Builders of small routers, mill conversions and positioning stages buy a 16 mm ball screw with a flanged nut. They then need a ball nut housing to join that nut to the moving carriage. It must hold the screw at the right height, stop the nut turning and pass thrust both ways. It is sold alone, and builders fit it with hand tools.

The nut follows DIN 69051-5, size 16. Its barrel is 28 g6 and 32 to 47 mm long. The flange is 48 mm across, 40 mm over two flats and 10 mm thick. Six M5 x 20 screws pass through it on a 38 mm circle, at 0 and 45 degrees either way from the line parallel to the carriage, on both sides.

The carriage has four 5.5 mm holes, 40 mm apart across the screw, in rows 8 and 32 mm behind the flange seat. Its M5 screws reach 8 to 10 mm beyond it. There are no other locating holes. All screws are class 8.8.

The axis reverses constantly, indoors, among chips and coolant mist.

| Item | Target or limit |
| --- | --- |
| Yearly volume | 10,000 |
| Room across the screw | 60 mm |
| Room from carriage face | 45 mm |
| Room along the screw | 45 mm |
| Mass | 160 g at most |
| Peak thrust, either way | 2,000 N; no slip or yield at 1.5 times this |
| Screw axis above carriage face | 20 mm, within 0.05 |
| Flange seat square to nut barrel | within 1 in 2,000 |
| Nut barrel fit | 28 H7 |
| Surface | resists coolant; no sharp edges |
| Factory cost | EUR 8 at most |

## Design

The nut and the carriage fix most of the interfaces. What I have to settle is the body between them, and how to make it accurately for EUR 8.

**Thrust 20 mm off the carriage**

The peak is 2,000 N either way, and nothing may slip or yield at 3,000 N. The axis stands 20 mm above the carriage, so the thrust also tips the housing: 2,000 N x 0.020 m = 40 N m at the peak and 60 N m at the factored load. The nut's own torque is small. On a 10 mm lead at 90% efficiency it is 2,000 x 0.010 / (2π x 0.9) = 3.5 N m.

The carriage offers only clearance holes, with nowhere for a dowel or key, so friction has to carry the thrust. I specify 6.5 N m on the M5 screws, with thread locker because the load reverses. With a nut factor of 0.2, each screw clamps 6.5 / (0.2 x 0.005) = 6,500 N. Four screws at a friction of 0.15 hold 4 x 6,500 x 0.15 = 3,900 N. That is above 3,000 N, but it depends on an assumed friction, so it needs a test.

Tipping is less of a worry. If the two rows alone take it as a couple, 60 N m over 24 mm and two screws a row is 1,250 N a screw, well under the preload.

**A block or a bracket**

An L-shaped bracket looks lighter: an upright behind the flange and a foot on the carriage. But the underside of the barrel is only 20 - 14 = 6 mm above the carriage. A foot deep enough for 8 to 10 mm of thread would need a trough milled through it for the barrel. The barrel would also be guided only over the thickness of the upright.

A block with one section along the screw avoids both problems. It supports up to 40 mm of the barrel and puts metal beside the bore, where the base threads need it.

Filling the whole 60 x 45 x 45 mm room with a bored rectangular block would weigh about 250 g in aluminium, so I size each direction from the neighbours instead:

- Height is 40 mm. The top is then level with the upper flat of the flange and leaves a 6 mm wall above the bore, the same as below it.
- Width is 52 mm. The base threads at 20 mm from the centre keep 3.5 mm of metal outside them, and the sides of the bore get 12 mm walls.
- Length is 40 mm, which puts the rows of base screws 8 mm from each end.

I cut the two upper corners 12 x 12 mm. This saves 144 mm² x 40 mm x 0.0027 g/mm³ = 16 g. The cut faces lie 24.04 mm from the axis, so the 24 mm radius of the flange just stays inside the outline. A larger cut would leave the flange rim standing proud. The cuts also give me somewhere to hold the part.

The bore runs right through. The longest barrel, 47 mm, stands out 7 mm at the rear, and a through hole suits a boring head.

**Ten threads in a small section**

The flange threads run along the screw and the base threads run up from the carriage, so they pass close to each other. The lower flange threads sit 19 x cos 45° = 13.4 mm from the centre and the base threads 20 mm. Between two 5 mm threads that leaves 20 - 13.4 - 5 = 1.6 mm. The neighbours fix this web; I can only avoid making it worse.

Screws enter up to 10 mm, so I tap 12 mm deep, which leaves room for the tap's lead. The 4.2 mm drill goes to 15 mm at full diameter, giving the tap 3 mm of run-out. The tip of a base hole then comes within about 1.9 mm of the flange thread at mid-height, and drilling 2 mm deeper would break into it.

Each thread has a 90 degree countersink, 6 mm across, to protect the first turn.

**Metal and profile**

Steel in this shape would weigh about 50,000 mm³ x 0.00785 g/mm³ = 390 g, far over the limit. Aluminium comes to 135 g. I choose 6061-T6, which extrudes, taps and anodises well.

The threads are heavily loaded. An M5 thread 10 mm deep has roughly π x 5 x 10 x 0.65 = 100 mm² in shear. At about 140 N/mm² it yields near 14,000 N, twice the preload. At 8 mm it is still about 11,000 N.

The body hardly notices the thrust. At axis height the two side walls, less the flange holes, leave about 810 mm², so 3,000 N gives under 4 N/mm² in shear.

For the form, I compare three routes at 10,000 a year:

- Die casting needs draft, about 0.7 mm over 40 mm at one degree. The bore, the faces and all ten threads would still be machined, and casting alloys anodise poorly.
- Rectangular bar loses more than a third of its section as chips: 2,080 mm² down to 1,320 mm².
- A hollow extrusion arrives with the corner cuts, the upper long edges and most of the bore already formed. A year's blanks at about 42 mm need some 420 m, or about 1.6 tonnes, enough to justify a die.

I choose the extrusion, which I expect to cost least at this volume. It asks for one constant section and rounded long edges, which I make 0.6 mm. I leave stock on the mounting face, in the bore (a hole of about 26 mm) and at both sawn ends, because a profile isn't accurate enough for these faces. Facing the mounting side trims its two long edges, so they are rounded to 0.6 mm again afterwards.

**Holding a thin crown without squeezing the bore**

The block is milled in three set-ups. The first faces the mounting side and drills and taps its four holes. The second faces the rear end and chamfers it. The third faces the flange end, drills and taps the six holes and fine-bores the seat.

Flat jaws on the top and bottom would press on the two 6 mm walls, and the bore would go oval on release. Instead, the mounting face lies on a fixed jaw and a 90 degree vee closes on the two corner cuts, relieved over the top flat. The force then enters the thicker walls, and the vee lines the block up.

Bore, flange face and bolt circle share one clamping, so squareness doesn't depend on turning the part over. The finished mounting face against the fixed jaw sets the 20 mm height.

The ends of the outline and the bore all get 0.5 mm chamfers, cut with one 90 degree tool. After tumbling, the block is anodised about 10 microns thick against coolant. Half of that grows outwards, closing the bore by 0.01 mm, so I bore to 28.02 mm and expect 28.01 mm.

**Fitting it to the machine**

The housing is one piece; the nut and all ten screws are the builder's. The builder keeps the nut on its shaft and passes the housing over the shaft end onto the barrel. The six flange screws are tightened crosswise, with the grease port in reach. The base screws start loose and are tightened once the end supports have been aligned. To change a nut, the builder frees the shaft from its end supports, takes out the flange screws and draws nut and shaft out together; the housing stays aligned on the carriage.

**Check against the brief**

- Room: met, at 52 mm across (limit 60), 40 mm high and 40 mm long (limit 45 each).
- Mass: met, 135 g against 160 g.
- Nut and carriage hole patterns: met, with six threads on 38 mm at 0 and 45 degrees either way, and four at 40 x 24 mm.
- Nut held, thrust both ways: met. Each flange screw pulls 3,000 / 6 = 500 N on a thread good for 14,000 N, and turning adds 1.5 x 3.5 / 0.019 = 280 N between all six.
- Yield at 3,000 N: met in the threads; not shown in the web between them or in the base screws. The worst thread is a base one with 8 mm engaged, about 11,000 N against about 6,500 + 1,250 = 7,750 N. The class 8.8 base screws have less in hand: they yield at 14.2 mm² x 640 N/mm² = 9,100 N in plain tension, and at less while the twist from tightening remains. I still have to combine the two; if they reach yield, the torque must come down, and the slip sum with it.
- Constant reversal: not shown. Fatigue of the base screws and their threads has to be worked out before release.
- Slip at 3,000 N: to be tested. I calculate 3,900 N at an assumed friction of 0.15.
- Axis height, squareness and H7 bore: to be tested on first parts, with the bore gauged out of the jaws.
- Coolant resistance: to be tested. Sharp edges: met; the long edges are rounded and the ends chamfered.
- Volume: not shown. The profile suits 10,000 a year, but the cycle times of the three set-ups have to be worked out.
- Cost: not costed; profile, milling and anodising must be priced against EUR 8 before the die is ordered. The near-net profile, the plain rear end and the absence of inserts or dowels serve it.

Some weak spots remain. The base joint has no positive stop, so a loose screw or an oily face can let it creep. This is open: 3,000 N needs a friction of 3,000 / 26,000 = 0.115, and if oily faces give less, the carriage needs a stop or dowel, which the buyer would have to agree to. The web between threads is only 1.6 mm, and its stress with both screws tight has yet to be calculated. At the two corner cuts and along both flats, the end chamfer takes about 0.5 mm of seat from under the flange rim. The lower flange flat is level with the carriage face, so a carriage plate that extends past the housing has no nominal gap to it. Such a plate must end at the flange seat or be relieved there; I have to ask the buyer which, and have no answer yet.

design.py (build123d, millimetres) builds the pieces and their assembly, and ends with product, the parts list, where each made piece names the folder of its shop programs. Its other words: bodies: what moves as one, the first standing still; order: each copy with the way it comes from, and how far; stands: false if it is held, hung or bolted down; mounted: what a wall, door or bench holds; part_of: the larger machine; yearly: how many are made in a year; spec: the ratings, loads, sizes and flows of such a product.

FILE: design.py
"""Ball nut housing, size 16: joins the flanged nut of a 16 mm ball screw to a carriage."""

from math import cos, radians, sin, tan

from build123d import *


# Block; the bore's axis is z, the flange face is on top, the mounting face looks toward -y
WIDTH = 52
HEIGHT = 40
LENGTH = 40
AXIS_HEIGHT = 20  # from the mounting face
CORNER_CUT = 12
EDGE_RADIUS = 0.6  # long edges
CHAMFER = 0.5  # outline and bore; the same at the rear end

# Seat for a DIN 69051-5 ball nut, size 16
BORE = 28  # H7; runs right through to a plain rear end
BOLT_CIRCLE = 38
BOLT_STEP = 45  # degrees between the three holes of a side

# Screw pattern of the carriage; friction carries the thrust, with class 8.8 screws at 6.5 N m and thread locker
BASE_ACROSS = 40
BASE_ALONG = 24

# All ten threads: ISO metric M5, blind
THREAD = 5
PITCH = 0.8
COUNTERSINK = THREAD + 2 * CHAMFER
THREAD_DEPTH = 12  # to the tap's tip, which leaves full thread for 10 mm of screw
DRILL_DEPTH = 15  # to the end of the full diameter
DRILL_ANGLE = 140
TAP_DRILL = THREAD - PITCH
DRILL_POINT = TAP_DRILL / 2 / tan(radians(DRILL_ANGLE / 2))

FLANGE_ANGLES = [radians(side + step) for side in (0, 180) for step in (-BOLT_STEP, 0, BOLT_STEP)]
FLANGE_HOLES = [(BOLT_CIRCLE / 2 * cos(a), BOLT_CIRCLE / 2 * sin(a)) for a in FLANGE_ANGLES]
MOUNTING_FACE = Plane(origin=(0, -AXIS_HEIGHT, LENGTH / 2), x_dir=(1, 0, 0), z_dir=(0, -1, 0))


def outline():
    """The six-sided section, about the bore's axis."""
    with BuildSketch() as section:
        with Locations((0, HEIGHT / 2 - AXIS_HEIGHT)):
            Rectangle(WIDTH, HEIGHT)
        chamfer(section.vertices().group_by(Axis.Y)[-1], CORNER_CUT)
        fillet(section.vertices(), EDGE_RADIUS)
    return section.sketch


def tapped_holes():
    """A countersunk blind thread at each current location."""
    CounterSinkHole(THREAD / 2, COUNTERSINK / 2, THREAD_DEPTH, counter_sink_angle=90)
    Hole(TAP_DRILL / 2, DRILL_DEPTH)
    with Locations((0, 0, -DRILL_DEPTH - DRILL_POINT / 2)):
        Cone(0, TAP_DRILL / 2, DRILL_POINT, mode=Mode.SUBTRACT)


def make_housing():
    with BuildPart() as housing:
        extrude(outline(), amount=LENGTH)
        Hole(BORE / 2)
        chamfer(housing.faces().filter_by(Axis.Z).edges(), CHAMFER)
        with Locations(Plane.XY.offset(LENGTH)), Locations(*FLANGE_HOLES):
            tapped_holes()
        with Locations(MOUNTING_FACE), GridLocations(BASE_ACROSS, BASE_ALONG, 2, 2):
            tapped_holes()
    return housing.part


if __name__ == "__main__":
    assembly = Compound(children=[
        Location((0, 0, 0)) * make_housing(),  # Housing-1
    ])

THRUST = 2000  # N, estimated peak, from the nut's flange along the screw; 1100 at work

product = {
    "name": "Ball nut housing DSG16H",
    "yearly": 10000,  # estimated
    "part_of": "ball screw linear axis",
    "pieces": {
        "Housing": {"folder": "housing", "material": "aluminium 6061-T6", "finish": "dark grey anodised aluminium"},
    },
    "bodies": {"housing": ["Housing-1"]},
    "order": [{"put": ["Housing-1"]}],
    "stands": False,
    "mounted": ["Housing-1"],  # held only at its mounting face, by four screws from a moving carriage
    "spec": {
        "size": [WIDTH, HEIGHT, LENGTH],
        "grams": 135,
        "mates": [
            ["Housing-1", "nut housing 16", [0, 0, LENGTH], [0, 0, 1]],
            ["Housing-1", f"holes {BASE_ACROSS} x {BASE_ALONG}", [0, -AXIS_HEIGHT, LENGTH / 2], [0, -1, 0]],
        ],
        "loads": [{"on": "Housing-1", "newtons": THRUST, "way": [0, 0, way], "at": [0, (BORE + HEIGHT) / 4, LENGTH]}
                  for way in (-1, 1)],
    },
}
